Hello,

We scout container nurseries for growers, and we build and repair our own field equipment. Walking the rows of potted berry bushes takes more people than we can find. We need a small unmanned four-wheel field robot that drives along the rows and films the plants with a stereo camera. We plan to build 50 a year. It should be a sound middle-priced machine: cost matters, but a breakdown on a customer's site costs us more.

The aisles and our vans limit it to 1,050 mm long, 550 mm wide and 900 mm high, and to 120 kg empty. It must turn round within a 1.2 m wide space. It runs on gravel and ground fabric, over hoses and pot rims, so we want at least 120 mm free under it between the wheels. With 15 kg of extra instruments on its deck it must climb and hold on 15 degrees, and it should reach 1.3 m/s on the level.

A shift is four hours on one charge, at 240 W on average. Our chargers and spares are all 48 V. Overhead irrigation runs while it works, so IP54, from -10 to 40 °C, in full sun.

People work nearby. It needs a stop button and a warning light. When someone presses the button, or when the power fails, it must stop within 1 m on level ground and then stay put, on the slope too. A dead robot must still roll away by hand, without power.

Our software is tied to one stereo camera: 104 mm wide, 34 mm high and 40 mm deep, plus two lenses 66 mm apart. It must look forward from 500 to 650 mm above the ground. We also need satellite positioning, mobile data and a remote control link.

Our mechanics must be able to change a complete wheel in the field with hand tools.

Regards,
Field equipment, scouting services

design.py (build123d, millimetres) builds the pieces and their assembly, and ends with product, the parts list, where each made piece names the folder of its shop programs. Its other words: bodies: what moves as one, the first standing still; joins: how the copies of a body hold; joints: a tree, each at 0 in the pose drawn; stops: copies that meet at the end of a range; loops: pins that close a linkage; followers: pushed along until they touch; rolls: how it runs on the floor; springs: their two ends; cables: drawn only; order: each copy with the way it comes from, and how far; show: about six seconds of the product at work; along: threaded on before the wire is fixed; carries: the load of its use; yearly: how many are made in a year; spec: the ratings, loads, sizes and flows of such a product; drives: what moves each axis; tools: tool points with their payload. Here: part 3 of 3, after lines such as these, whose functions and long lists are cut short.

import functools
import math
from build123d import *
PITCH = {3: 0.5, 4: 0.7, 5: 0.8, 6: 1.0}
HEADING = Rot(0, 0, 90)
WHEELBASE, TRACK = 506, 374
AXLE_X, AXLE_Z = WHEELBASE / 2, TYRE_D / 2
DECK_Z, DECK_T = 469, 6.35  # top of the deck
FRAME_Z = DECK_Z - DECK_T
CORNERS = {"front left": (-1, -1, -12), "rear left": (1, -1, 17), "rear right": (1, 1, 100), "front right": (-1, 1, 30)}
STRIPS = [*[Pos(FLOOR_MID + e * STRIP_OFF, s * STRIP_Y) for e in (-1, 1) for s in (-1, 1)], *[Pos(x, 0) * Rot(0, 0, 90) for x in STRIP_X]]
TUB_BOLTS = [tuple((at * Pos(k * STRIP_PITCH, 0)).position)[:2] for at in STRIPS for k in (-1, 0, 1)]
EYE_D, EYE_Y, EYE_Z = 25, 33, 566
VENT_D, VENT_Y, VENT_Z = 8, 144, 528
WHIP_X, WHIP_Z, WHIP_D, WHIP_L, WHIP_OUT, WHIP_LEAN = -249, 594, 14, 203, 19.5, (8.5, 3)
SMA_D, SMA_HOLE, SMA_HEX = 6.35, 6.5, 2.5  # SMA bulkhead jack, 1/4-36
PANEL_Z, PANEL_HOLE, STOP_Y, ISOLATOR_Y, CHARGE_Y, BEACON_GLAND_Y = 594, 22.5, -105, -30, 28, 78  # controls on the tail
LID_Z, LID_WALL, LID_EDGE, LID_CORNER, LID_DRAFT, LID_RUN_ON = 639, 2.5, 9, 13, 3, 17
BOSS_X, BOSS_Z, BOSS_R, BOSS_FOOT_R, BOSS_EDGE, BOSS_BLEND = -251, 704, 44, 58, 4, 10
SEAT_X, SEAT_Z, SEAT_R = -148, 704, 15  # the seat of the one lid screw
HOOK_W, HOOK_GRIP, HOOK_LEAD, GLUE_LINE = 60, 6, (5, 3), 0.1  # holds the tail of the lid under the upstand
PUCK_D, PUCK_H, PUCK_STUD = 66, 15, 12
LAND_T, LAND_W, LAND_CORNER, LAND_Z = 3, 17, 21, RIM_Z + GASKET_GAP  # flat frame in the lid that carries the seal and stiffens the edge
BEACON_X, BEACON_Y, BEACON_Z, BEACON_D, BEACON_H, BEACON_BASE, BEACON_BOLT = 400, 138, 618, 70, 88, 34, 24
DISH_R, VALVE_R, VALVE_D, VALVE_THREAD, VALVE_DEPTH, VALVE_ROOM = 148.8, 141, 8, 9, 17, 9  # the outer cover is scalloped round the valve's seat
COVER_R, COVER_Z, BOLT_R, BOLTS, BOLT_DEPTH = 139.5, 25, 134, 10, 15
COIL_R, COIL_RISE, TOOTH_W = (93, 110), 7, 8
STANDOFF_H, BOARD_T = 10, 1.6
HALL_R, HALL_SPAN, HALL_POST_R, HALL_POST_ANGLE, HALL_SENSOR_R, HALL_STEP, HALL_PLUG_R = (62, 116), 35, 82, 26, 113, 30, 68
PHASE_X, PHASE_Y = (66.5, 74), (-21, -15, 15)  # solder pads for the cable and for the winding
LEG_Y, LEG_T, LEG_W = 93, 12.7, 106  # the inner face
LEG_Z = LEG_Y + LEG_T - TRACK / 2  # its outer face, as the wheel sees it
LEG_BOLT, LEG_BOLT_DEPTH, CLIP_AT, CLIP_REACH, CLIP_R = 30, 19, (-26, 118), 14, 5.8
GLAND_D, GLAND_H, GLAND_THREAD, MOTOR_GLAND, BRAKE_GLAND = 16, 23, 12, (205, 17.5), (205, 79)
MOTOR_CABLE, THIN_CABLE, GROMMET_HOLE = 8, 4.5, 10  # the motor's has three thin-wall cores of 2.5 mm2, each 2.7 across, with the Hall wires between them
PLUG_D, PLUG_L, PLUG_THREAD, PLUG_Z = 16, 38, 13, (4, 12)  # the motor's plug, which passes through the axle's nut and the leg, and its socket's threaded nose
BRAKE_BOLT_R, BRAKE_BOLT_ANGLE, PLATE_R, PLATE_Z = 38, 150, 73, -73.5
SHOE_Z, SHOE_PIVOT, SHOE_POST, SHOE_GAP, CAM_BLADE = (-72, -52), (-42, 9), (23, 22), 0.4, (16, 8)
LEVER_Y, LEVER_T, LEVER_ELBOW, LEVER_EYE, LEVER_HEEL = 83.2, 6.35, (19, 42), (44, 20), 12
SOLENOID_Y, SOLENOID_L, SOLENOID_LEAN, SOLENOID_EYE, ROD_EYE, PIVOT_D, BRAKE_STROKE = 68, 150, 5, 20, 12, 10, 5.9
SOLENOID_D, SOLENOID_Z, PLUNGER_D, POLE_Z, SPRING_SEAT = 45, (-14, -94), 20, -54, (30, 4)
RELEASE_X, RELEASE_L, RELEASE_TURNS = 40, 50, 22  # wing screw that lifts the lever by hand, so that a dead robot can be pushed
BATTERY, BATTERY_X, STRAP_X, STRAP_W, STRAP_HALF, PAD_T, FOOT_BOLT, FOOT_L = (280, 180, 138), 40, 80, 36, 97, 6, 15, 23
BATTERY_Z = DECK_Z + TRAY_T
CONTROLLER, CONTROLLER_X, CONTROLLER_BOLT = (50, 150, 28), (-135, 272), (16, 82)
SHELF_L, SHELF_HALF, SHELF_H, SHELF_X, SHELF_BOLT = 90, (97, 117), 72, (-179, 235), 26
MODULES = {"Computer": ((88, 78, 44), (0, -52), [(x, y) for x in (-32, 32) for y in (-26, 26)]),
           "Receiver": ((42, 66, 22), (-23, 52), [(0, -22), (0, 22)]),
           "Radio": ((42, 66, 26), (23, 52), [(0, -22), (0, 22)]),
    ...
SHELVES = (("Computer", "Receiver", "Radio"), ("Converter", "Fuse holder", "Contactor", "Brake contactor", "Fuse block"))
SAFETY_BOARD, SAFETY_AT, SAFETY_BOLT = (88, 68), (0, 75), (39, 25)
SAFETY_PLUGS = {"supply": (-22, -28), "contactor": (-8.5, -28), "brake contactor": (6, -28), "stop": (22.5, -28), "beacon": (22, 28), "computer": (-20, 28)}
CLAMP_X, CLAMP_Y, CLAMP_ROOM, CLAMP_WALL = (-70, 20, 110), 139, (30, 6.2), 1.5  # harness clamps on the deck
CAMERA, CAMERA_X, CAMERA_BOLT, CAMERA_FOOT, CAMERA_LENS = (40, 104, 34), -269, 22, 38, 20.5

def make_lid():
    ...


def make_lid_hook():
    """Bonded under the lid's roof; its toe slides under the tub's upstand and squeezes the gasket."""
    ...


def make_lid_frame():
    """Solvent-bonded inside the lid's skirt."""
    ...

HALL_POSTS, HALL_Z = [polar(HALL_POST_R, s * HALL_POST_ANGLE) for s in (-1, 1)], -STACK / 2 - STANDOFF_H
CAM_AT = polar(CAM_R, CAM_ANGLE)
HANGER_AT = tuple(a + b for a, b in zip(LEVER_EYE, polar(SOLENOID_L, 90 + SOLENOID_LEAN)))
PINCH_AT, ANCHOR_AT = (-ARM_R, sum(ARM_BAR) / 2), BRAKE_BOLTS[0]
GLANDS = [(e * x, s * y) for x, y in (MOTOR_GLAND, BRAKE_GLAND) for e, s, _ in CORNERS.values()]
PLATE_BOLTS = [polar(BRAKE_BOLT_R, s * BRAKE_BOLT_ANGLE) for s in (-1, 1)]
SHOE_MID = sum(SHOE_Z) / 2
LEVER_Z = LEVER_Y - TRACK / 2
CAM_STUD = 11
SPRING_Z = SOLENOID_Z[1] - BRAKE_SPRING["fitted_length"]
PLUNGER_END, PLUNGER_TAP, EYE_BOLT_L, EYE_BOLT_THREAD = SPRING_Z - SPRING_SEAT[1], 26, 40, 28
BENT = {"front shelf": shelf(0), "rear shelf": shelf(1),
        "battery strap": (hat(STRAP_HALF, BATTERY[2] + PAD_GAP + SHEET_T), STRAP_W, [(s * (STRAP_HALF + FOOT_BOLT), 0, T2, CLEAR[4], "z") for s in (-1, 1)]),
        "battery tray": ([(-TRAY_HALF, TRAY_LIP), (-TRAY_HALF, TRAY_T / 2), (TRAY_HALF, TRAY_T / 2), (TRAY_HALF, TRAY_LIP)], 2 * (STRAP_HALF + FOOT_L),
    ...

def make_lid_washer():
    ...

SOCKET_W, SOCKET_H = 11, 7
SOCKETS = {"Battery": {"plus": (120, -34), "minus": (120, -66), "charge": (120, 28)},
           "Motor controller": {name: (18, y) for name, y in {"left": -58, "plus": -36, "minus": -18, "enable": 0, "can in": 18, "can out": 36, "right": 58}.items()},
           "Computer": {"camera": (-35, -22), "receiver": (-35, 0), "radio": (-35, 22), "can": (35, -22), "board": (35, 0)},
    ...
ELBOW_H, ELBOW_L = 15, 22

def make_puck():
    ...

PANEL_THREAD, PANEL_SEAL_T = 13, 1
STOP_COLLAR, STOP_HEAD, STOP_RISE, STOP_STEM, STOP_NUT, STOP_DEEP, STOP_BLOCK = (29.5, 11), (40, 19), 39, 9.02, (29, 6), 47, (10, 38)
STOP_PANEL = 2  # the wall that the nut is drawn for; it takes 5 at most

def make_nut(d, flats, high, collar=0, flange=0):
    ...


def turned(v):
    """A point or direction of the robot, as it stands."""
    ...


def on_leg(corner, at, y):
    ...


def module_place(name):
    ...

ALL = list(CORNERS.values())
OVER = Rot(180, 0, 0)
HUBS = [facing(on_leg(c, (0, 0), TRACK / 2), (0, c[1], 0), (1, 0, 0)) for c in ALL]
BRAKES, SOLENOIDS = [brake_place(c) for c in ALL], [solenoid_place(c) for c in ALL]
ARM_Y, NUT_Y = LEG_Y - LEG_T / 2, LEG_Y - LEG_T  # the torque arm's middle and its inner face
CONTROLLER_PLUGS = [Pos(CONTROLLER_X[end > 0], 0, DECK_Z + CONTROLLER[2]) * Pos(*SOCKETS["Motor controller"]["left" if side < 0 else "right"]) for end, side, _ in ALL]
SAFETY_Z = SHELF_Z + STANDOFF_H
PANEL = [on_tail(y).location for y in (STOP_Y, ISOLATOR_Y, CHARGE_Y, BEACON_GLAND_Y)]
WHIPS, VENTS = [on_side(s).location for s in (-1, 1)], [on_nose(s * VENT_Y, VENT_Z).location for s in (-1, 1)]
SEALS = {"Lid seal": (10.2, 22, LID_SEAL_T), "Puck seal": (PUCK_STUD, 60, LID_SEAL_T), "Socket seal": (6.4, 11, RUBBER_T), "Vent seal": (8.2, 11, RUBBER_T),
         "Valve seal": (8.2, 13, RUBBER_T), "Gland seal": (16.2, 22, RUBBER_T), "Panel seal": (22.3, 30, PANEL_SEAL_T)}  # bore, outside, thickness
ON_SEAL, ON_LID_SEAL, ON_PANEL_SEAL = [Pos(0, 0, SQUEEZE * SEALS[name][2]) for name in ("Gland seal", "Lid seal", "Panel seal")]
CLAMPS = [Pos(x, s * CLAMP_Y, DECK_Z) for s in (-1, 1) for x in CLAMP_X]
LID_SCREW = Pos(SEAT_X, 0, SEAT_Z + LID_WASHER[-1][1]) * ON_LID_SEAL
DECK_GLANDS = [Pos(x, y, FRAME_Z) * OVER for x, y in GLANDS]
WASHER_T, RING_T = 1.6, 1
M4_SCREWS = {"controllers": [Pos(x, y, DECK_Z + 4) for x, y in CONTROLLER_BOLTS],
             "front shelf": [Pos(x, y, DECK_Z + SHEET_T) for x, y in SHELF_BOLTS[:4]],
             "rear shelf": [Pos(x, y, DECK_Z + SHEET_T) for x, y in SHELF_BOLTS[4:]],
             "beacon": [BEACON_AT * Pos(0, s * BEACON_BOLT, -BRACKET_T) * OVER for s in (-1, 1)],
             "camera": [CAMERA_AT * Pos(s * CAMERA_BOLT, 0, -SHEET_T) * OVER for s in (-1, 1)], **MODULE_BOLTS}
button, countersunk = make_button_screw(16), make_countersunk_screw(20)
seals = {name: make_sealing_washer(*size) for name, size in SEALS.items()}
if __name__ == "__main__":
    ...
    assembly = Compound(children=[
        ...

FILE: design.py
        Pos(0, 0, LAND_Z) * make_lid_frame(),  # Lid frame-1
        Pos() * make_lid(),  # Lid-1
        Pos() * make_lid_hook(),  # Lid hook-1
        Pos(BOSS_X, 0, BOSS_Z) * seals["Puck seal"],  # Puck seal-1
        Pos(BOSS_X, 0, BOSS_Z) * ON_LID_SEAL * make_puck(),  # Satellite antenna-1
        Pos(BOSS_X, 0, BOSS_Z - LID_WALL) * OVER * make_nut(PUCK_STUD, 18, 6),  # Puck nut-1
        Pos(SEAT_X, 0, SEAT_Z) * seals["Lid seal"],  # Lid seal-1
        Pos(SEAT_X, 0, SEAT_Z) * ON_LID_SEAL * make_lid_washer(),  # Lid washer-1
        LID_SCREW * Pos(0, 0, RING_T) * button,  # Lid screw, locking patch-1
    ])
    assembly.location = HEADING


# ---------------------------------------------------------------- Harness
def cable(d, finish, *corners):
    """Straight runs between the corners, with bends of 3.3 diameters. A last entry that is a name gives the body of the far end."""
    last = corners[-1] if isinstance(corners[-1], str) else "frame"
    points = [Vector(c) for c in corners if not isinstance(c, str)]
    ways = [(b - a).normalized() for a, b in zip(points, points[1:])]
    stations = [(points[0], ways[0])]
    for point, before, after in zip(points[1:], ways, ways[1:]):
        reach = 3.3 * d * math.tan(math.radians(before.get_angle(after) / 2))
        stations += [(point - before * reach, before), (point + after * reach, after)]
    stations.append((points[-1], ways[-1]))
    through = [["frame", turned(at), turned(way)] for at, way in stations]
    through[-1][0] = last
    return {"d": d, "finish": finish, "through": through}


def plug(unit, name, end=0):
    x, y = SOCKETS[unit][name]
    if unit == "Battery":
        return BATTERY_X + x, y, BATTERY_Z + BATTERY[2] + SOCKET_H
    if unit == "Motor controller":
        return CONTROLLER_X[end] + x, y, DECK_Z + CONTROLLER[2] + SOCKET_H
    return tuple((module_place(unit) * Pos(x, y, MODULES[unit][0][2] + SOCKET_H)).position)


def board_plug(name):
    x, y = SAFETY_PLUGS[name]
    return SHELF_X[1] + SAFETY_AT[0] + x, SAFETY_AT[1] + y, SAFETY_Z + BOARD_T


def rise(point, z):
    return point, (*point[:2], z)


def arch(d, finish, start, end, z, *by):
    """From one upright socket to another, across at height z."""
    return cable(d, finish, *rise(start, z), *[(x, y, z) for x, y in by], *rise(end, z)[::-1])


def along_floor(d, start, rear_z, lane):
    """From an upright socket aft of the battery, out to its lane on the deck."""
    return *rise(start, rear_z), (DROP_X, lane, rear_z), (DROP_X, lane, DECK_Z + CLAMP_WALL + d / 2)


def past_battery(d, finish, start, rear_z, lane, end, front_z, front_x=None):
    """Through the clamps beside the battery, to an upright socket ahead of it."""
    rear, x = along_floor(d, start, rear_z, lane), front_x or end[0]
    dogleg = [(x, end[1] + 32, front_z)] if front_x else []
    return cable(d, finish, *rear, (x, lane, rear[-1][2]), (x, lane, front_z), *dogleg, *rise(end, front_z)[::-1])


def behind(place, depth, across=0, up=0):
    return tuple((place * Pos(across, up, -depth)).position)


def motor_cable(k):
    """From the Hall board through the axle and up the leg to the plug."""
    corner, across_z, u = ALL[k], 172, CLIP_AT[0] - CLIP_REACH
    inside = [(HUBS[k] * Pos(r, 0, z)).position for r, z in ((HALL_PLUG_R, HALL_Z), (HALL_PLUG_R - 11, -5.5), (0, -5.5))]
    up_leg = [on_leg(corner, at, y) for at, y in (((0, 0), 32), ((-24, 50), 32), ((u, 92), LEG_Y - CLIP_R), ((u, 148), LEG_Y - CLIP_R), ((-24, across_z), MOTOR_GLAND[1]))]
    return cable(MOTOR_CABLE, "#7a1c14 rubber", *inside, *up_leg, (*GLANDS[k], AXLE_Z + across_z), behind(DECK_GLANDS[k] * ON_SEAL, -PLUG_Z[0] - PLUG_L))


def motor_lead(k):
    """From the socket in the deck, under the shelf, to the controller's plug."""
    x, y, z = behind(CONTROLLER_PLUGS[k], -ELBOW_H, -ELBOW_L)
    return cable(MOTOR_CABLE, "#7a1c14 rubber", *rise(behind(DECK_GLANDS[k] * ON_SEAL, GLAND_THREAD), z), (x - 12, y, z), (x, y, z))


def brake_cable(k, high):
    """From its fuse, in under the shelf's front edge, and through the deck to the solenoid."""
    name, (end, side, _), (x, y), low = list(CORNERS)[k], ALL[k], GLANDS[4 + k], DECK_Z + 34
    start, edge = plug("Fuse block", name), SHELF_X[0] - SHELF_L / 2 - 14
    if end < 0:
        way = along_floor(THIN_CABLE, start, high, side * LANES[0])
        way = (*way, (edge + 20, *way[-1][1:]), (edge, side * (STRAP_HALF + FOOT_L), low), (edge, y, low))
    else:
        way = (*rise(start, high), *rise((DROP_X - 6, side * (STRAP_HALF + FOOT_BOLT), low), high)[::-1])
    return cable(THIN_CABLE, BLACK, *way, (x, y, low), (x, y, FRAME_Z - 38), *[behind(SOLENOIDS[k], -SOLENOID_Z[0] - up, out) for up, out in ((28, 28), (8, 16), (0, 16))], name + " solenoid")


RED, BLACK, GREY = "red rubber", "black rubber", "grey rubber"
LANES, DROP_X = [CLAMP_Y + 7 * k - 11 for k in range(4)], 172
STOP_BACK, ISOLATOR_BACK, CHARGE_BACK = [PANEL[k] * ON_PANEL_SEAL * Pos(0, 0, -deep) for k, deep in enumerate((STOP_DEEP, PANEL_THREAD + 30, 24))]
# Supply rails
#   48 V, 60 A: battery > fuse > isolator > contactor > both motor controllers, on 10 mm2; the return goes straight to the battery.
#   The fuse block is fed on 10 mm2, and each thin two-core lead starts at a 58 V fuse in it:
#     contactor's inlet > 7.5 A > converter;   contactor's outlet > brake contactor > 10 A for each brake, on 0.75 mm2, 2 A for the controllers' enable inputs;   charge socket > 15 A > battery.
#   12 V, 3.5 A: converter > safety board, with a fuse each for the contactors' coils, the beacon and the computer.   5 V: computer's USB > camera, receiver, radio.
# Motors: 2.3 N m/A, so 17 A rated and 31 A peak, each on one 35 A channel of a dual controller, by one cable with three phases and five Hall wires, which parts at a plug under the deck.
#   On the Hall board the phases go to their solder pads and the Hall wires to the plug; they are drawn as one up to the plug
# Brakes: a spring sets each of the four. Its solenoid takes 12 A for 0.3 s to lift it and 0.1 A to hold it off; any open fuse, plug or contactor sets it in 0.1 s.
# Stop button: one contact in the feed of both contactors' coils and one in their return. Either contactor takes away the torque and sets the brakes.
#   The board reads both contacts and the contactors' mirror contacts, hears the computer's heartbeat on RS-232, and after a stop waits for a new start command.
# Controllers: CAN from the computer, in a chain. Puck > receiver, with a loop that lets the lid be lifted; whips > radio.
CABLES = [
    *[motor_cable(k) for k in range(4)], *[motor_lead(k) for k in range(4)], *[brake_cable(k, z) for k, z in enumerate((614, 628, 658, 620))],
    *[cable(2, "yellow rubber", (hub * Pos(PHASE_X[1], y, HALL_Z)).position, (hub * Pos(PHASE_X[1], y, HALL_Z + 7)).position, (hub * Pos(COIL_R[0] - 3.5, y, HALL_Z + 7)).position)
      for hub in HUBS for y in PHASE_Y],
    arch(6, RED, plug("Battery", "plus"), plug("Fuse holder", "in"), 636),
    cable(6, RED, *rise(plug("Fuse holder", "out"), PANEL_Z), behind(ISOLATOR_BACK, 0, -12)),
    cable(6, RED, *rise(plug("Contactor", "in"), 624), (262, -42, 624), (291, -27, PANEL_Z + 12), behind(ISOLATOR_BACK, 0, 3, 12)),
    past_battery(6, RED, plug("Contactor", "out"), 621, -LANES[1], plug("Motor controller", "plus"), 530),
    past_battery(6, BLACK, plug("Battery", "minus"), 640, -LANES[2], plug("Motor controller", "minus"), 538),
    arch(6, RED, plug("Contactor", "out"), plug("Brake contactor", "in"), 634),
    arch(6, RED, plug("Contactor", "out"), plug("Motor controller", "plus", 1), 648),
    arch(6, BLACK, plug("Battery", "minus"), plug("Motor controller", "minus", 1), 642),
    arch(6, RED, plug("Contactor", "in"), plug("Fuse block", "live"), 615),
    arch(6, RED, plug("Brake contactor", "out"), plug("Fuse block", "switched"), 615),
    arch(6, BLACK, plug("Battery", "minus"), plug("Fuse block", "minus"), 646),
    arch(5, GREY, plug("Fuse block", "converter"), plug("Converter", "in"), 656),
    arch(5, GREY, plug("Converter", "out"), board_plug("supply"), 662),
    arch(3, "yellow rubber", plug("Fuse block", "rear enable"), plug("Motor controller", "enable", 1), 590),
    past_battery(3, "yellow rubber", plug("Fuse block", "front enable"), 651, -LANES[3], plug("Motor controller", "enable"), 545),
    *[arch(4, GREY, board_plug(name.lower()), plug(name, "coil"), z) for name, z in (("Contactor", 654), ("Brake contactor", 612))],
    cable(5, "yellow rubber", *rise(board_plug("stop"), 626), (300, 40, 626), (300, -72, 626), (293, STOP_Y + 5, PANEL_Z), behind(STOP_BACK, 0, 5)),
    cable(THIN_CABLE, BLACK, *rise(board_plug("beacon"), PANEL_Z), behind(PANEL[3], 20), (BEACON_X, BEACON_GLAND_Y, PANEL_Z), (BEACON_X, BEACON_GLAND_Y + 24, PANEL_Z - 18),
          (BEACON_X, BEACON_Y, PANEL_Z - 18), (BEACON_X, BEACON_Y, BEACON_Z + 8)),
    arch(5, BLACK, plug("Battery", "charge"), plug("Fuse block", "pack"), 668),
    cable(5, BLACK, *rise(plug("Fuse block", "charger"), PANEL_Z), behind(CHARGE_BACK, 0)),
    past_battery(5, GREY, board_plug("computer"), SAFETY_Z + 20, LANES[2], plug("Computer", "board"), 624, -128),
    arch(4, "violet rubber", plug("Computer", "can"), plug("Motor controller", "can in"), 615),
    past_battery(4, "violet rubber", plug("Motor controller", "can in", 1), 584, LANES[3], plug("Motor controller", "can out"), 528),
    arch(4, BLACK, (CAMERA_X - CAMERA[0] / 2, 0, EYE_Z + CAMERA[2] / 2), plug("Computer", "camera"), 612),
    *[arch(4, BLACK, plug("Computer", name.lower()), plug(name, "usb"), z) for name, z in (("Receiver", 616), ("Radio", 608))],
    cable(3, BLACK, *rise(plug("Receiver", "antenna"), 640), (-120, 72, 640), (-75, 60, 613), (-75, -40, 613), (-130, -40, 650), (BOSS_X, 0, 650), behind(Pos(BOSS_X, 0, BOSS_Z) * ON_LID_SEAL, 6)),
    *[cable(3, BLACK, *rise(plug("Radio", name), 622), (WHIP_X, s * 100, 622), behind(at, 34), behind(at, 9.4)) for name, s, at in zip(("left", "right"), (-1, 1), WHIPS)],
]


# ---------------------------------------------------------------- Product
def copies(name, first, count=1):
    return [f"{name}-{first + k}" for k in range(count)]


def made(name, material, finish):
    return {name: {"folder": name.lower().replace(" ", "_"), "material": material, "finish": finish}}


def bought(name, sold_as, finish, material, grams, *threads, **more):
    return {name: {"bought": sold_as, "finish": finish, "material": material, "grams": grams, **({"threads": list(threads)} if threads else {}), **more}}


def thread(male, d, start, end, pitch=None):
    point = lambda v: list(v) if isinstance(v, tuple) else [0, 0, v]
    return {"male": male, "d": d, "pitch": pitch or PITCH[d], "from": point(start), "to": point(end)}


def tapped(places, d=4, low=0, high=9):
    return [thread(False, d, (x, y, low), (x, y, high)) for x, y in places]


def unit(name, sold_as, finish, grams, material="aluminium"):
    return bought(name, sold_as, finish, material, grams, *tapped(MODULES[name][2]))


def put(names, way=None, travel=40, path=()):
    how = {"from": turned(way), "travel": travel} if way else {"path": [turned(move) for move in path]} if path else {}
    return {"put": [names] if isinstance(names, str) else names, **how}


def joint(name, kind, on, moves, at, axis, **more):
    return {"name": name, "type": kind, "on": on, "moves": moves, "at": turned(at), "axis": turned(axis), **more}


def group(name, *steps):
    return {"group": name, "steps": list(steps)}

def unit_screws(name):
    before = list(M4_SCREWS)[:list(M4_SCREWS).index(name)]
    return copies("Unit screw, thread lock", 1 + sum(len(M4_SCREWS[n]) for n in before), len(M4_SCREWS[name]))


ABOVE, BELOW, AHEAD, ASTERN, LEFT = (0, 0, 1), (0, 0, -1), (-1, 0, 0), (1, 0, 0), (0, -1, 0)
normal = lambda place, s=1: tuple((place * Pos(0, 0, s)).position - place.position)
TURNING = ("Tyre", "Rim", "Valve", "Valve seal", "Motor rotor", "Rotor magnets", "Outer cover", "Inner cover", "Hub cap", "Drum liner", "Drum seal", "Shaft seal", "Outboard bearing outer ring", "Inboard bearing outer ring")
bodies, joins, joints, drives, stops, loops, followers, springs, wheel_steps, brake_steps, lever_steps = {"frame": []}, [], [], [], [], [], [], [], [], [], []

for k, (name, corner) in enumerate(CORNERS.items()):
    n, out, inn = k + 1, (0, corner[1], 0), (0, -corner[1], 0)
    under = [(0, -50 * corner[1], 0), (150 * corner[0], 0, 0)]
    my = lambda *pieces: [f"{piece}-{n}" for piece in pieces]
    screws, sensors = copies("Cover screw, thread lock", 2 * BOLTS * k + 1, 2 * BOLTS), copies("Hall sensor", 3 * k + 1, 3)
    bodies[name] = my(*TURNING) + screws
    joints.append(joint(name, "hinge", "frame", name, on_leg(corner, (0, 0), TRACK / 2), LEFT))
    # The wheels' brakes are the spring-applied drums below, not brakes inside the motors
    drives.append({"joint": name, "by": my("Motor stator", "Motor rotor"), "rated": 40, "peak": 70, "speed": 390, "brake": True})
    # Sealant lies under both covers' flanges
    joins += [[*my(a, b), how] for a, b, how in (
        ("Tyre", "Rim", "press"), ("Motor rotor", "Rim", "glue"), ("Hub cap", "Outer cover", "press"), ("Drum liner", "Inner cover", "press"), ("Shaft seal", "Inner cover", "press"), ("Drum seal", "Inner cover", "press"),
        ("Outboard bearing outer ring", "Outer cover", "press"), ("Inboard bearing outer ring", "Inner cover", "press"), ("Outboard bearing inner ring", "Axle", "press"),
        ("Inboard bearing inner ring", "Axle", "press"), ("Motor stator", "Stator carrier", "glue"), ("Stator carrier", "Axle", "press"), ("Cam bush", "Leg", "press"),
        ("Circlip", "Axle", "snap"), ("Axle seal", "Axle", "press"))]
    joins += [[sensor, f"Motor stator-{n}", "glue"] for sensor in sensors]
    joins.append([f"Leg-{n}", f"Cross tube-{1 + (corner[0] > 0)}", "weld"])  # MIG fillets
    # The tyre is levered over the rim's flange, and the cable is threaded through the axle before the motor is closed
    wheel_steps += [
        group(f"stator {n}", put(my("Stator carrier")), put(my("Motor stator", "Stator winding"), inn), put(sensors, inn, 20), put(copies("Standoff", 2 * k + 1, 2), inn, 25),
              put(my("Hall sensor board"), inn, 20), put(copies("Board screw, thread lock", 2 * k + 1, 2), inn, 20)),
        group(f"core {n}", put(my("Axle")), put(my("Key"), AHEAD, 20), put(f"@stator {n}", out, 70), put(my("Circlip"), out, 25), put(my("Axle seal"), inn, 20)),
        group(f"inner cover {n}", put(my("Inner cover")), put(my("Drum liner", "Drum seal"), inn), put(my("Shaft seal"), out), put(my("Inboard bearing inner ring", "Inboard bearing outer ring"), out)),
        group(f"outer cover {n}", put(my("Outer cover")), put(my("Hub cap"), out, 20), put(my("Outboard bearing inner ring", "Outboard bearing outer ring"), inn)),
        group(f"wheel {n}", put(my("Rim")), put(my("Motor rotor", "Rotor magnets"), out, 55), put(my("Tyre"), out, 80), put(f"@inner cover {n}", inn), put(screws[BOLTS:], inn),
              put(f"@core {n}", out, 165), put(f"@outer cover {n}", out), put(screws[:BOLTS], out), put(my("Valve seal"), out, 30), put(my("Valve"), out, 30), put(my("Axle sleeve"), inn, 95)),
        put(f"@wheel {n}", out, 150), put(my("Torque arm"), inn, 40), put(f"Washer-{n + 8}", inn, 10), put(my("Anchor screw, thread lock"), inn, 40), put(my("Pinch screw, thread lock"), (corner[0], 0, 0), 40),
        put(my("Axle washer"), inn, 30), put(my("Axle nut, thread lock"), inn, 30), put(my("Cable clip"), inn, 20), put(my("Clip screw, thread lock"), path=under)]

    brake, lever_body, case_body, plunger_body, release = [f"{name} {what}" for what in ("brake", "lever", "solenoid", "plunger", "release")]
    shoes, shoe_springs = copies("Brake shoe", 2 * k + 1, 2), copies("Shoe spring", 2 * k + 1, 2)
    eye, down = on_leg(corner, LEVER_EYE, SOLENOID_Y), normal(SOLENOIDS[k], -1)
    bodies[lever_body] = my("Brake cam", "Brake lever", "Cam nut", "Rod pivot", "Rod pivot screw, thread lock") + [f"Washer-{n + 4}"]
    bodies[case_body], bodies[plunger_body], bodies[release] = my("Solenoid case", "Brake spring"), my("Solenoid plunger", "Jam nut", "Eye bolt"), my("Release screw, locking patch")
    # The plunger's range ends where the linings meet the drum; it can follow 4 more of their wear before the eye bolt is reset
    # The lever clears the torque arm and the release screw even then, with the eye bolt fully out
    joints += [joint(case_body, "hinge", "frame", case_body, on_leg(corner, HANGER_AT, SOLENOID_Y), LEFT),
               joint(brake, "slide", case_body, plunger_body, eye, down, range=[0, BRAKE_STROKE]),
               joint(lever_body, "hinge", "frame", lever_body, on_leg(corner, CAM_AT, LEG_Y + 4), LEFT),
               joint(release, "screw", "frame", release, on_leg(corner, (RELEASE_X, PINCH_AT[1]), ARM_Y), ABOVE, pitch=PITCH[6], range=[0, 360 * RELEASE_TURNS])]
    loops.append({"between": [plunger_body, lever_body], "at": turned(eye), "axis": turned(LEFT)})
    drives.append({"joint": brake, "by": my("Solenoid case", "Solenoid plunger"), "rated": 190, "peak": 190, "speed": 100})
    stops += [{"joint": brake, "at": 0, "between": my("Solenoid plunger", "Solenoid case")}, {"joint": brake, "at": BRAKE_STROKE, "between": [shoes[0], f"Drum liner-{n}"]},
              {"joint": release, "at": 360 * RELEASE_TURNS, "between": my("Release screw, locking patch", "Brake lever")}]
    springs.append({"copy": f"Brake spring-{n}", "from": [case_body, turned(behind(SOLENOIDS[k], -SOLENOID_Z[1]))], "to": [plunger_body, turned(behind(SOLENOIDS[k], -SPRING_Z))]})
    shoe_bodies = [f"{name} shoe {i}" for i in (1, 2)]
    for shoe_body, copy, s in zip(shoe_bodies, shoes, (1, -1)):
        bodies[shoe_body] = [copy]
        joints.append(joint(shoe_body, "hinge", "frame", shoe_body, (BRAKES[k] * Pos(SHOE_PIVOT[0], s * SHOE_PIVOT[1], SHOE_MID)).position, (0, s * corner[1], 0), range=[-0.2, 0.8]))
        followers.append({"joint": shoe_body, "between": [copy, f"Brake cam-{n}"], "toward": -1})
    for copy, d in zip(shoe_springs, (-1, 1)):
        ends = [[body, turned((BRAKES[k] * Pos(d * SHOE_POST[0], s * SHOE_POST[1], SHOE_MID)).position)] for body, s in zip(shoe_bodies, (1, -1))]
        springs.append({"copy": copy, "from": ends[0], "to": ends[1]})
    brake_steps += [put(my("Cam bush"), inn, 20), put(my("Brake plate", "Brake cam") + shoes + shoe_springs, out, 50), put(my("Plate screw, thread lock"), inn, 25)]
    lever_steps += [put(my("Brake lever"), path=under), put(my("Cam nut"), inn, 20), put(my("Release screw, locking patch"), BELOW, 30),
                    group(f"adjuster {n}", put(my("Eye bolt")), put(my("Jam nut"), normal(SOLENOIDS[k]), 30)),
                    group(case_body, put(my("Solenoid case")), put(my("Brake spring"), down), put(my("Solenoid plunger"), down, 80), put(f"@adjuster {n}", down, 30), put(my("Top pivot", "Rod pivot"), out, 30)),
                    put(f"@{case_body}", inn, 40), put([f"Washer-{n}", f"Washer-{n + 4}"], inn, 10), put(my("Top pivot screw, thread lock", "Rod pivot screw, thread lock"), inn, 50)]

joins += [[f"Rail-{r}", f"Cross tube-{c}", "weld"] for r in (1, 2) for c in (1, 2)]
# Thread lock also seals the screws that pass through the deck
joins += [[member, "Deck-1", "glue"] for member in copies("Leg", 1, 4) + copies("Rail", 1, 2) + copies("Cross tube", 1, 2)]
joins += [[f"Clinch standoff-{k + 1}", f"Clamp strip-{k // 3 + 1}", "press"] for k in range(len(TUB_BOLTS))]
joins += [[f"Controller plug-{n}", f"Motor controller-{1 + (corner[0] > 0)}", "press"] for n, corner in enumerate(ALL, 1)]
joins += [["Isolator contacts-1", "Isolator knob-1", "snap"]]
joins += [[window, "Stereo camera-1", "glue"] for window in copies("Camera window", 1, 2)]
joins += [["Lid gasket-1", "Lid frame-1", "glue"], ["Lid frame-1", "Lid-1", "glue"], ["Deck gasket-1", "Deck-1", "glue"], ["Lid hook-1", "Lid-1", "glue"], *[[f"Battery pad-{n}", f"Battery strap-{n}", "glue"] for n in (1, 2)]]
joins += [[clamp, "Deck-1", "glue"] for clamp in copies("Harness clamp", 1, len(CLAMPS))]


def shelf_steps(end):
    name = ("Front shelf-1", "Rear shelf-1")[end]
    steps = [put(name)] if end else [put(name), put("Large washer-1", ABOVE, 10), put("Lid post-1", ABOVE, 20), put("Large washer-2", BELOW, 10), put("Post screw, thread lock-1", BELOW, 25)]
    for module in SHELVES[end]:
        steps += [put(f"{module}-1", ABOVE, 160), put(unit_screws(module), BELOW, 20)]
    if end:
        steps += [put(copies("Standoff", 9, 4), ABOVE, 20), put("Safety board-1", ABOVE, 140), put(copies("Board screw, thread lock", 9, 4), ABOVE, 20)]
    label = name[:-2].lower()
    return [group(label, *steps), put(f"@{label}", ABOVE, 200), put(unit_screws(label), ABOVE, 180)]


FROM_INSIDE = [(-45, 0, 0), (-45, -20, 0), (0, 0, 90)]
# The motors' plugs arrive with the wheels, on their cables
order = [
    put("Cross tube-1"), put(copies("Rail", 1, 2), ASTERN, 20), put("Cross tube-2", ASTERN, 20), put(copies("Leg", 1, 2), (0, -1, 0), 20), put(copies("Leg", 3, 2), (0, 1, 0), 20),
    group("deck", put("Deck-1"), put(copies("Gland seal", 1, 8), BELOW, 10), put(copies("Motor socket", 1, 4) + copies("Cable gland", 1, 4), BELOW, 20)),
    put("@deck", ABOVE), put(copies("Deck screw, thread lock", 1, 8), ABOVE, 30),
    group("beacon", put("Beacon bracket-1"), put("Grommet-1", ABOVE, 10), put(["Beacon base-1", "Beacon lens-1"], ABOVE, 20), put(unit_screws("beacon"), BELOW, 15)),
    group("tub", put("Tub-1"),
          *[step for n, at in enumerate(VENTS, 1) for step in (put(f"Vent seal-{n}", normal(at), 10), put(f"Vent plug-{n}", normal(at), 20), put(f"Vent nut-{n}", path=[normal(at, -15), (280, 0, 0), (0, 0, 140)]))],
          *[step for n, at in enumerate(WHIPS, 1) for step in (put(f"Socket seal-{n}", normal(at), 10), put(f"Antenna socket-{n}", normal(at), 20),
                                                                 put(f"Antenna nut-{n}", path=[normal(at, -45), (0, 0, 70)]), put(f"Whip antenna-{n}", normal(at), 20))],
          put(copies("Panel seal", 1, 3) + ["Gland seal-9"], ASTERN, 10), put(["Emergency stop body-1", "Emergency stop head-1"], ASTERN, 20), put(["Isolator knob-1", "Charge socket-1", "Cable gland-5"], ASTERN, 30),
          put(copies("Panel nut", 1, 2) + ["Emergency stop nut-1", "Gland nut-1"], path=FROM_INSIDE), put(["Emergency stop contacts-1", "Isolator contacts-1"], path=FROM_INSIDE),
          put("Bracket gasket-1", ASTERN, 20), put("@beacon", ASTERN, 20), put(copies("Sealing ring", 1, 2), ASTERN, 10), put(copies("Bracket screw, thread lock", 1, 2), ASTERN, 25),
          put(copies("Tub bush", 1, 2), path=FROM_INSIDE), put(copies("Bracket nut", 1, 2), path=FROM_INSIDE)),
    put("Deck gasket-1", ABOVE), put(copies("Harness clamp", 1, len(CLAMPS)), ABOVE, 10), put("@tub", ABOVE),
    *[step for n, at in enumerate(STRIPS, 1) for step in (group(f"strip {n}", put(f"Clamp strip-{n}"), put(copies("Clinch standoff", 3 * n - 2, 3), ABOVE, 15)),
                                                           put(f"@strip {n}", path=[(0, 0, 12), tuple(-at.position), (0, 0, 180)]))],
    put(copies("Tub screw, thread lock", 1, len(TUB_BOLTS)), BELOW, 20),
    *brake_steps, *wheel_steps, *lever_steps, put(copies("Motor plug", 1, 4), BELOW, 15),
    group("camera", put("Camera bracket-1"), put(["Stereo camera-1", *copies("Camera window", 1, 2), *copies("Lens seal", 1, 2)], AHEAD, 20), put(unit_screws("camera"), ASTERN, 20)),
    put("@camera", path=[(12, 0, 0), (0, 0, 12), (45, 0, 0), (0, 0, 180)]), put(copies("Foot screw, thread lock", 1, 2), ABOVE, 180),
    put(copies("Motor controller", 1, 2), ABOVE, 180), put(unit_screws("controllers"), ABOVE, 180), put(copies("Controller plug", 1, 4), ABOVE, 180),
    put("Battery tray-1", ABOVE, 180), put("Battery-1", ABOVE, 180),
    *[step for n in (1, 2) for step in (group(f"strap {n}", put(f"Battery strap-{n}"), put(f"Battery pad-{n}", BELOW, 150)), put(f"@strap {n}", ABOVE, 180))],
    put(copies("Strap screw, thread lock", 1, 4), ABOVE, 180), *shelf_steps(0), *shelf_steps(1),
    group("lid", put("Lid-1"), put("Lid hook-1", BELOW, 50), put("Lid frame-1", BELOW, 20), put("Lid gasket-1", BELOW, 20),
          put("Puck seal-1", ABOVE, 10), put("Satellite antenna-1", ABOVE, 20), put("Puck nut-1", BELOW, 70)),
    put("@lid", path=[(-HOOK_GRIP, 0, 0), (-HOOK_LEAD[0] - 0.5, 0, HOOK_LEAD[1] + 0.3), (0, 0, 180)]), put("Lid seal-1", ABOVE, 10), put("Lid washer-1", ABOVE, 10), put("Sealing ring-3", ABOVE, 10), put("Lid screw, locking patch-1", ABOVE, 25)]

MOTOR = "frameless outer-rotor brushless motor 232 x 30, 48 V 500 W, 40 N m, 36 slots, 40 poles, stator and rotor as a set"
BRAKE = "drum brake 110 mm, 90 N m, backing plate 148 mm with flat rim for a V-ring, shoes, return springs and cam"
SOLENOID = "tubular pull solenoid 45 x 80, 48 V, 5 W holding, 4 ohm coil with timed economiser, conical pole, 190 N at 6 mm, stroke 12, with rear eye, spring seat and wiper, IP65"
CAMERA_UNIT, STOP = "stereo camera, 66 mm base, USB 5 V 3 W, with windows and soft foam lens boots", "emergency stop button 22 mm, 40 mm head, twist release, 2 NC"
CONNECTOR = "hub motor connector with 3 phase contacts of 35 A and 6 signal contacts, 60 V, keyed, IP67"
ISOLATOR, BEACON = "battery isolator switch 22 mm, 60 V 100 A", "LED flashing beacon 70 mm, amber, 12 V 3 W, IP65"
BLACK_PAINT, SHEET = "#17181a paint", "aluminium 5052-H32"
brakes = lambda stroke: {f"{name} brake": stroke for name in CORNERS}

product = {
    "name": "Agricultural nursery field robot, four-wheel skid steer",
    "yearly": 50,
    "pieces": {
        **made("Tub", "HDPE", "#e4ebee plastic"), **made("Lid", "ASA", "#afb7be plastic"), **made("Lid frame", "ASA", "#afb7be plastic"), **made("Clamp strip", SHEET, "aluminium"),
        **made("Deck gasket", "foam", "black rubber"), **made("Bracket gasket", "foam", "black rubber"), **made("Lid hook", "ASA", "grey plastic"),
        **made("Deck", SHEET, "#26272a paint"), **made("Leg", "structural steel S355", "#4a4846 paint"), **made("Cross tube", "mild steel S235", "#4a4846 paint"), **made("Rail", "mild steel S235", "#4a4846 paint"),
        **made("Rim", "aluminium 6061-T6", BLACK_PAINT), **made("Outer cover", "aluminium A356", BLACK_PAINT), **made("Inner cover", "aluminium A356", BLACK_PAINT),
        **made("Hub cap", "aluminium 6061-T6", "aluminium"), **made("Drum liner", "steel C45", "steel"), **made("Axle", "alloy steel 42CrMo4", "black zinc flake"),
        **made("Stator carrier", "aluminium A356", "aluminium"), **made("Hall sensor board", "FR4", "green"), **made("Safety board", "FR4", "green"),
        **made("Axle sleeve", "stainless steel 420", "stainless steel"), **made("Torque arm", "structural steel S355", "black zinc flake"), **made("Brake spring", "stainless steel 304", "stainless steel"),
        **made("Brake lever", "structural steel S355", "zinc steel"), **made("Top pivot", "phosphor bronze", "bronze"), **made("Rod pivot", "phosphor bronze", "bronze"),
        **{name: row for piece in BENT if piece != "beacon bracket" for name, row in made(piece.capitalize(), SHEET, "aluminium").items()}, **made("Beacon bracket", "structural steel S355", BLACK_PAINT),
        **made("Battery pad", "foam", "black rubber"), **made("Lid post", "aluminium 6061-T6", "aluminium"),
        **made("Tub bush", "aluminium 6061-T6", "aluminium"), **made("Lid washer", "aluminium 6061-T6", "aluminium"),
        **bought("Tyre", "tubeless pneumatic tyre 16 x 3.0 (76-305), road tread, 120 kg", "#33312e rubber", "rubber", 1750),
        **bought("Valve", "angled screw-in tubeless valve M8 x 1 with swivel elbow and cap", "brass", "brass", 26, thread(True, VALVE_D, 0, -VALVE_THREAD, 1)),
        **bought("Lid gasket", "self-adhesive hollow D-profile seal 12 x 10, EPDM sponge, 2 m, ends bonded", "black rubber", "foam", 45),
        **bought("Hall sensor", "Hall latch SS41F, flat TO-92, 5 V", "black plastic", "epoxy", 0.1),
        **bought("Motor stator", MOTOR, "steel", "electrical steel", 2580), **bought("Stator winding", MOTOR, "copper", "copper", 1060),
        **bought("Motor rotor", MOTOR, "steel", "steel", 1120), **bought("Rotor magnets", MOTOR, "nickel", "neodymium magnets", 490),
        **bought("Shaft seal", "rotary shaft seal 35 x 45 x 7, type A, nbr", "black rubber", "rubber", 10),
        **bought("Drum seal", "V-ring seal type A for a 125 to 135 mm shaft, nbr", "black rubber", "rubber", 29),
        **{f"{where} bearing {race} ring": {"bought": f"BEARING {size}"} for where, size in (("Outboard", 6204), ("Inboard", 6205)) for race in ("inner", "outer")},
        **bought("Key", "parallel key DIN6885 B 8 x 7 x 20, steel C45", "steel", "steel", 9),
        **bought("Axle seal", "rubber cable sealing insert 12.8 x 8 x 12", "black rubber", "rubber EPDM", 1),
        **bought("Circlip", "shaft circlip DIN 471 30 x 1.5, groove 28.6 x 1.6", "blackened steel", "spring steel", 3.2, flexible=True),
        **bought("Standoff", "male-female hexagon standoff M3 x 10 + 6", "brass", "brass", 2, thread(True, 3, 0, -6), thread(False, 3, STANDOFF_H, STANDOFF_H - 7)),
        **bought("Brake plate", BRAKE, "#2b2b2c paint", "aluminium", 375, *tapped(PLATE_BOLTS, 6, LEG_Z, PLATE_Z)), **bought("Brake shoe", BRAKE, "aluminium", "aluminium with friction lining", 70),
        **bought("Shoe spring", BRAKE, "blackened steel", "spring steel", 6), **bought("Brake cam", BRAKE, "zinc steel", "hardened steel", 55, thread(True, 6, LEVER_Z + 0.3, LEVER_Z + 0.3 - CAM_STUD)),
        **bought("Solenoid case", SOLENOID, "#62615c paint", "steel", 620), **bought("Solenoid plunger", SOLENOID, "nickel", "steel", 180, thread(False, 10, PLUNGER_END, PLUNGER_END + PLUNGER_TAP, 1.5)),
        **bought("Eye bolt", "swing eye bolt DIN 444 B M10 x 40, stainless", "stainless steel", "stainless steel", 40, thread(True, 10, EYE_BOLT_L - EYE_BOLT_THREAD, EYE_BOLT_L, 1.5)),
        **bought("Release screw, locking patch", "wing screw M6 x 50, DIN 316, black zinc steel", "black zinc flake", "steel", 19, thread(True, 6, 0, -RELEASE_L)),
        **bought("Cam bush", "flanged sintered bush 12 x 18 x 12, flange 24 x 3", "bronze", "sintered bronze SINT-A50, oil-soaked", 15),
        **bought("Controller plug", "right-angle push-on motor plug, 3 x 35 A and 6 signal contacts, keyed", "black plastic", "PA6", 12),
        **bought("Cable clip", "nylon P-clip 8 mm", "black plastic", "PA6", 1),
        **bought("Harness clamp", "self-adhesive nylon cable clamp with snap lid, for bundles to 30 x 6", "grey plastic", "PA6", 2),
        **bought("Motor socket", f"panel socket M16 x 1.5 with lead: {CONNECTOR}", "black plastic", "PA6", 12, thread(True, GLAND_D, 0, -GLAND_THREAD, 1.5), thread(True, PLUG_THREAD, *PLUG_Z, 1)),
        **bought("Motor plug", f"moulded cable plug with coupling ring: {CONNECTOR}", "black plastic", "PA6", 12, thread(False, PLUG_THREAD, PLUG_Z[0] + 1, PLUG_Z[1], 1)),
        **bought("Cable gland", "long-thread nylon cable gland M16 x 1.5 with reducing seal for 3 to 6 mm cable, IP68", "black plastic", "PA6", 7, thread(True, GLAND_D, 0, -GLAND_THREAD, 1.5)),
        **bought("Grommet", "rubber cable grommet for a 10 mm hole in a 3 mm panel, bore 4.5", "black rubber", "rubber EPDM", 1),
        **bought("Gland nut", "gland locknut M16 x 1.5, nylon", "black plastic", "PA6", 1, thread(False, GLAND_D, 0, 5, 1.5)),
        **bought("Battery", "lithium iron phosphate battery pack 48 V 25 Ah, 1200 Wh, with thermistor and protection board (BMS) that blocks the charge terminal below freezing", "#2456a0 plastic", "cells in a case", 11000),
        **bought("Motor controller", "dual brushless motor controller, vector control, 48 V 2 x 35 A, Hall inputs, 48 V torque-off enable input, precharge, CAN", "black paint", "aluminium", 420),
        **unit("Computer", "fanless embedded computer 12 V 20 W, USB, CAN, RS-232", "dark grey paint", 480), **unit("Receiver", "RTK satellite receiver with inertial sensor, USB 5 V 1 W", "red paint", 80),
        **unit("Radio", "LTE and remote control radio modem with two SMA antenna sockets, USB 5 V 3 W", "grey paint", 95), **unit("Converter", "DC-DC converter 48 V to 12 V 15 A, fused input", "aluminium", 180),
        **unit("Fuse block", "fuse block with negative bus and seven 58 V blade fuses, 2 to 15 A", "black plastic", 110, "PA6"),
        **unit("Brake contactor", "DC contactor 60 V 50 A with mirror contact, coil 12 V 0.4 A", "black plastic", 150, "PA6"),
        **unit("Fuse holder", "bolt-down fuse holder with 60 A 58 V fuse", "black plastic", 60, "PA6"), **unit("Contactor", "DC contactor 60 V 100 A with mirror contact, coil 12 V 0.4 A", "black plastic", 190, "PA6"),
        **bought("Stereo camera", CAMERA_UNIT, "black paint", "aluminium", 160, *tapped([(s * CAMERA_BOLT, 0) for s in (-1, 1)])),
        **bought("Camera window", CAMERA_UNIT, "#101418 plastic", "glass", 2), **bought("Lens seal", CAMERA_UNIT, "black rubber", "foam", 2),
        **bought("Vent plug", "screw-in membrane vent M8 x 1.25, IP67", "#4b525a plastic", "PA6", 1, thread(True, VENT_D, 0, -11, 1.25)), "Vent nut": {"bought": "ISO4035 M8"},
        **bought("Antenna socket", "sealed SMA bulkhead jack", "nickel", "nickel-plated brass", 6, thread(True, SMA_D, 0, -11, 0.706), thread(True, SMA_D, SMA_HEX, 9, 0.706)),
        **bought("Antenna nut", "SMA nut 1/4-36", "nickel", "nickel-plated brass", 1, thread(False, SMA_D, 0, 2.5, 0.706)),
        **bought("Whip antenna", "hinged whip antenna 200 mm, SMA plug", "black plastic", "TPU over brass", 28, thread(False, SMA_D, SMA_HEX, 9.5, 0.706)),
        **bought("Emergency stop body", STOP, "yellow plastic", "PA6", 14, thread(True, 22, -PANEL_THREAD, -0.5, 1.5)), **bought("Emergency stop head", STOP, "red plastic", "PA6", 14),
        **bought("Emergency stop nut", STOP, "grey plastic", "PA6", 4, thread(False, 22, -STOP_PANEL - STOP_NUT[1], -STOP_PANEL, 1.5)), **bought("Emergency stop contacts", STOP, "grey plastic", "PA6", 28),
        **bought("Isolator knob", ISOLATOR, "red plastic", "PA6", 22, thread(True, 22, 0, -PANEL_THREAD, 1.5)), **bought("Isolator contacts", ISOLATOR, "black plastic", "PA6", 90),
        **bought("Charge socket", "keyed charging socket 22 mm with cap, 2 poles, 60 V 15 A, IP67", "black plastic", "PA6", 25, thread(True, 22, 0, -PANEL_THREAD, 1.5)),
        **bought("Panel nut", "panel nut M22 x 1.5", "grey plastic", "PA6", 3, thread(False, 22, 0, 6, 1.5)),
        **bought("Beacon base", BEACON, "black plastic", "ASA", 95, *tapped([(0, s * BEACON_BOLT) for s in (-1, 1)]), thread(True, BEACON_D - 8, BEACON_BASE, BEACON_BASE + 8, 2)),
        **bought("Beacon lens", BEACON, "#f0550f plastic", "PC", 70, thread(False, BEACON_D - 8, 0, 12, 2)),
        **bought("Satellite antenna", "screw-mount multi-band GNSS antenna 66 mm, IP67", "#173f8f plastic", "ASA", 110, thread(True, PUCK_STUD, 0, -14, 1)), "Puck nut": {"bought": "ISO4035 M12x1"},
        **{name: row for seal, (bore, outside, thick) in SEALS.items() for name, row in bought(
            seal, f"flat rubber sealing washer {bore} x {outside} x {thick}", "black rubber", "rubber EPDM", round(0.0009 * thick * (outside**2 - bore**2), 1)).items()},
        **bought("Large washer", "large washer ISO7093 M6, 18 x 1.6, stainless", "stainless steel", "stainless steel", 2.8),
        **bought("Cam nut", "nylon-insert flange nut DIN 6926 M6, stainless", "stainless steel", "stainless steel", 4, thread(False, 6, 0, 9.1)),
        **bought("Sealing ring", "flat sealing ring DIN 7603 6 x 10 x 1, aluminium", "aluminium", "aluminium", 0.1),
        **{name: {"bought": size, "finish": "stainless steel"} for name, size in {
            "Deck screw, thread lock": "ISO10642 M6x20", "Clinch standoff": "STANDOFF M4x12", "Cover screw, thread lock": "ISO4762 M5x14", "Clip screw, thread lock": "ISO4762 M5x14",
            "Board screw, thread lock": "ISO4762 M3x6", "Foot screw, thread lock": "ISO4762 M4x8", "Unit screw, thread lock": "ISO4762 M4x10", "Plate screw, thread lock": "ISO4762 M6x20", "Top pivot screw, thread lock": "ISO4762 M6x45",
            "Rod pivot screw, thread lock": "ISO4762 M6x30", "Tub screw, thread lock": "ISO4762 M4x16", "Post screw, thread lock": "ISO7380 M6x16", "Lid screw, locking patch": "ISO7380 M6x16",
            "Anchor screw, thread lock": "ISO4762 M6x35", "Pinch screw, thread lock": "ISO4762 M6x35", "Jam nut": "ISO4035 M10",
            "Bracket screw, thread lock": "ISO4762 M6x25", "Strap screw, thread lock": "ISO4762 M4x12", "Bracket nut": "ISO4032 M6", "Washer": "ISO7089 M6"}.items()},
        "Axle washer": {"bought": "ISO7089 M24", "finish": "black zinc flake"}, "Axle nut, thread lock": {"bought": "ISO4035 M24x1.5", "finish": "black zinc flake"}},
    "bodies": bodies, "joins": joins, "joints": joints, "drives": drives, "stops": stops, "loops": loops, "followers": followers, "springs": springs, "cables": CABLES, "order": order,
    "rolls": {"along": turned(AHEAD), "wheels": [[name, f"Tyre-{n}"] for n, name in enumerate(CORNERS, 1)]},
    "tools": [{"on": "Deck-1", "at": turned((0, 0, DECK_Z)), "payload_kg": 15}],
    "carries": [{"on": ["Deck-1"], "newtons": 150}],
    "spec": {"grams": 90000, "size": [492, 946, 800], "volts": 48, "watts": 240, "run_hours": 4, "ip": 54, "use": "vehicle, outdoor"},
    "show": [{"move": brakes(BRAKE_STROKE), "seconds": 0.6}, {"move": brakes(0), "light": True, "seconds": 0.6}, {"move": {"roll": 1400}, "seconds": 2.4},
             {"move": {"roll": 0}, "seconds": 2.4}, {"move": brakes(BRAKE_STROKE), "seconds": 0.6}],
}
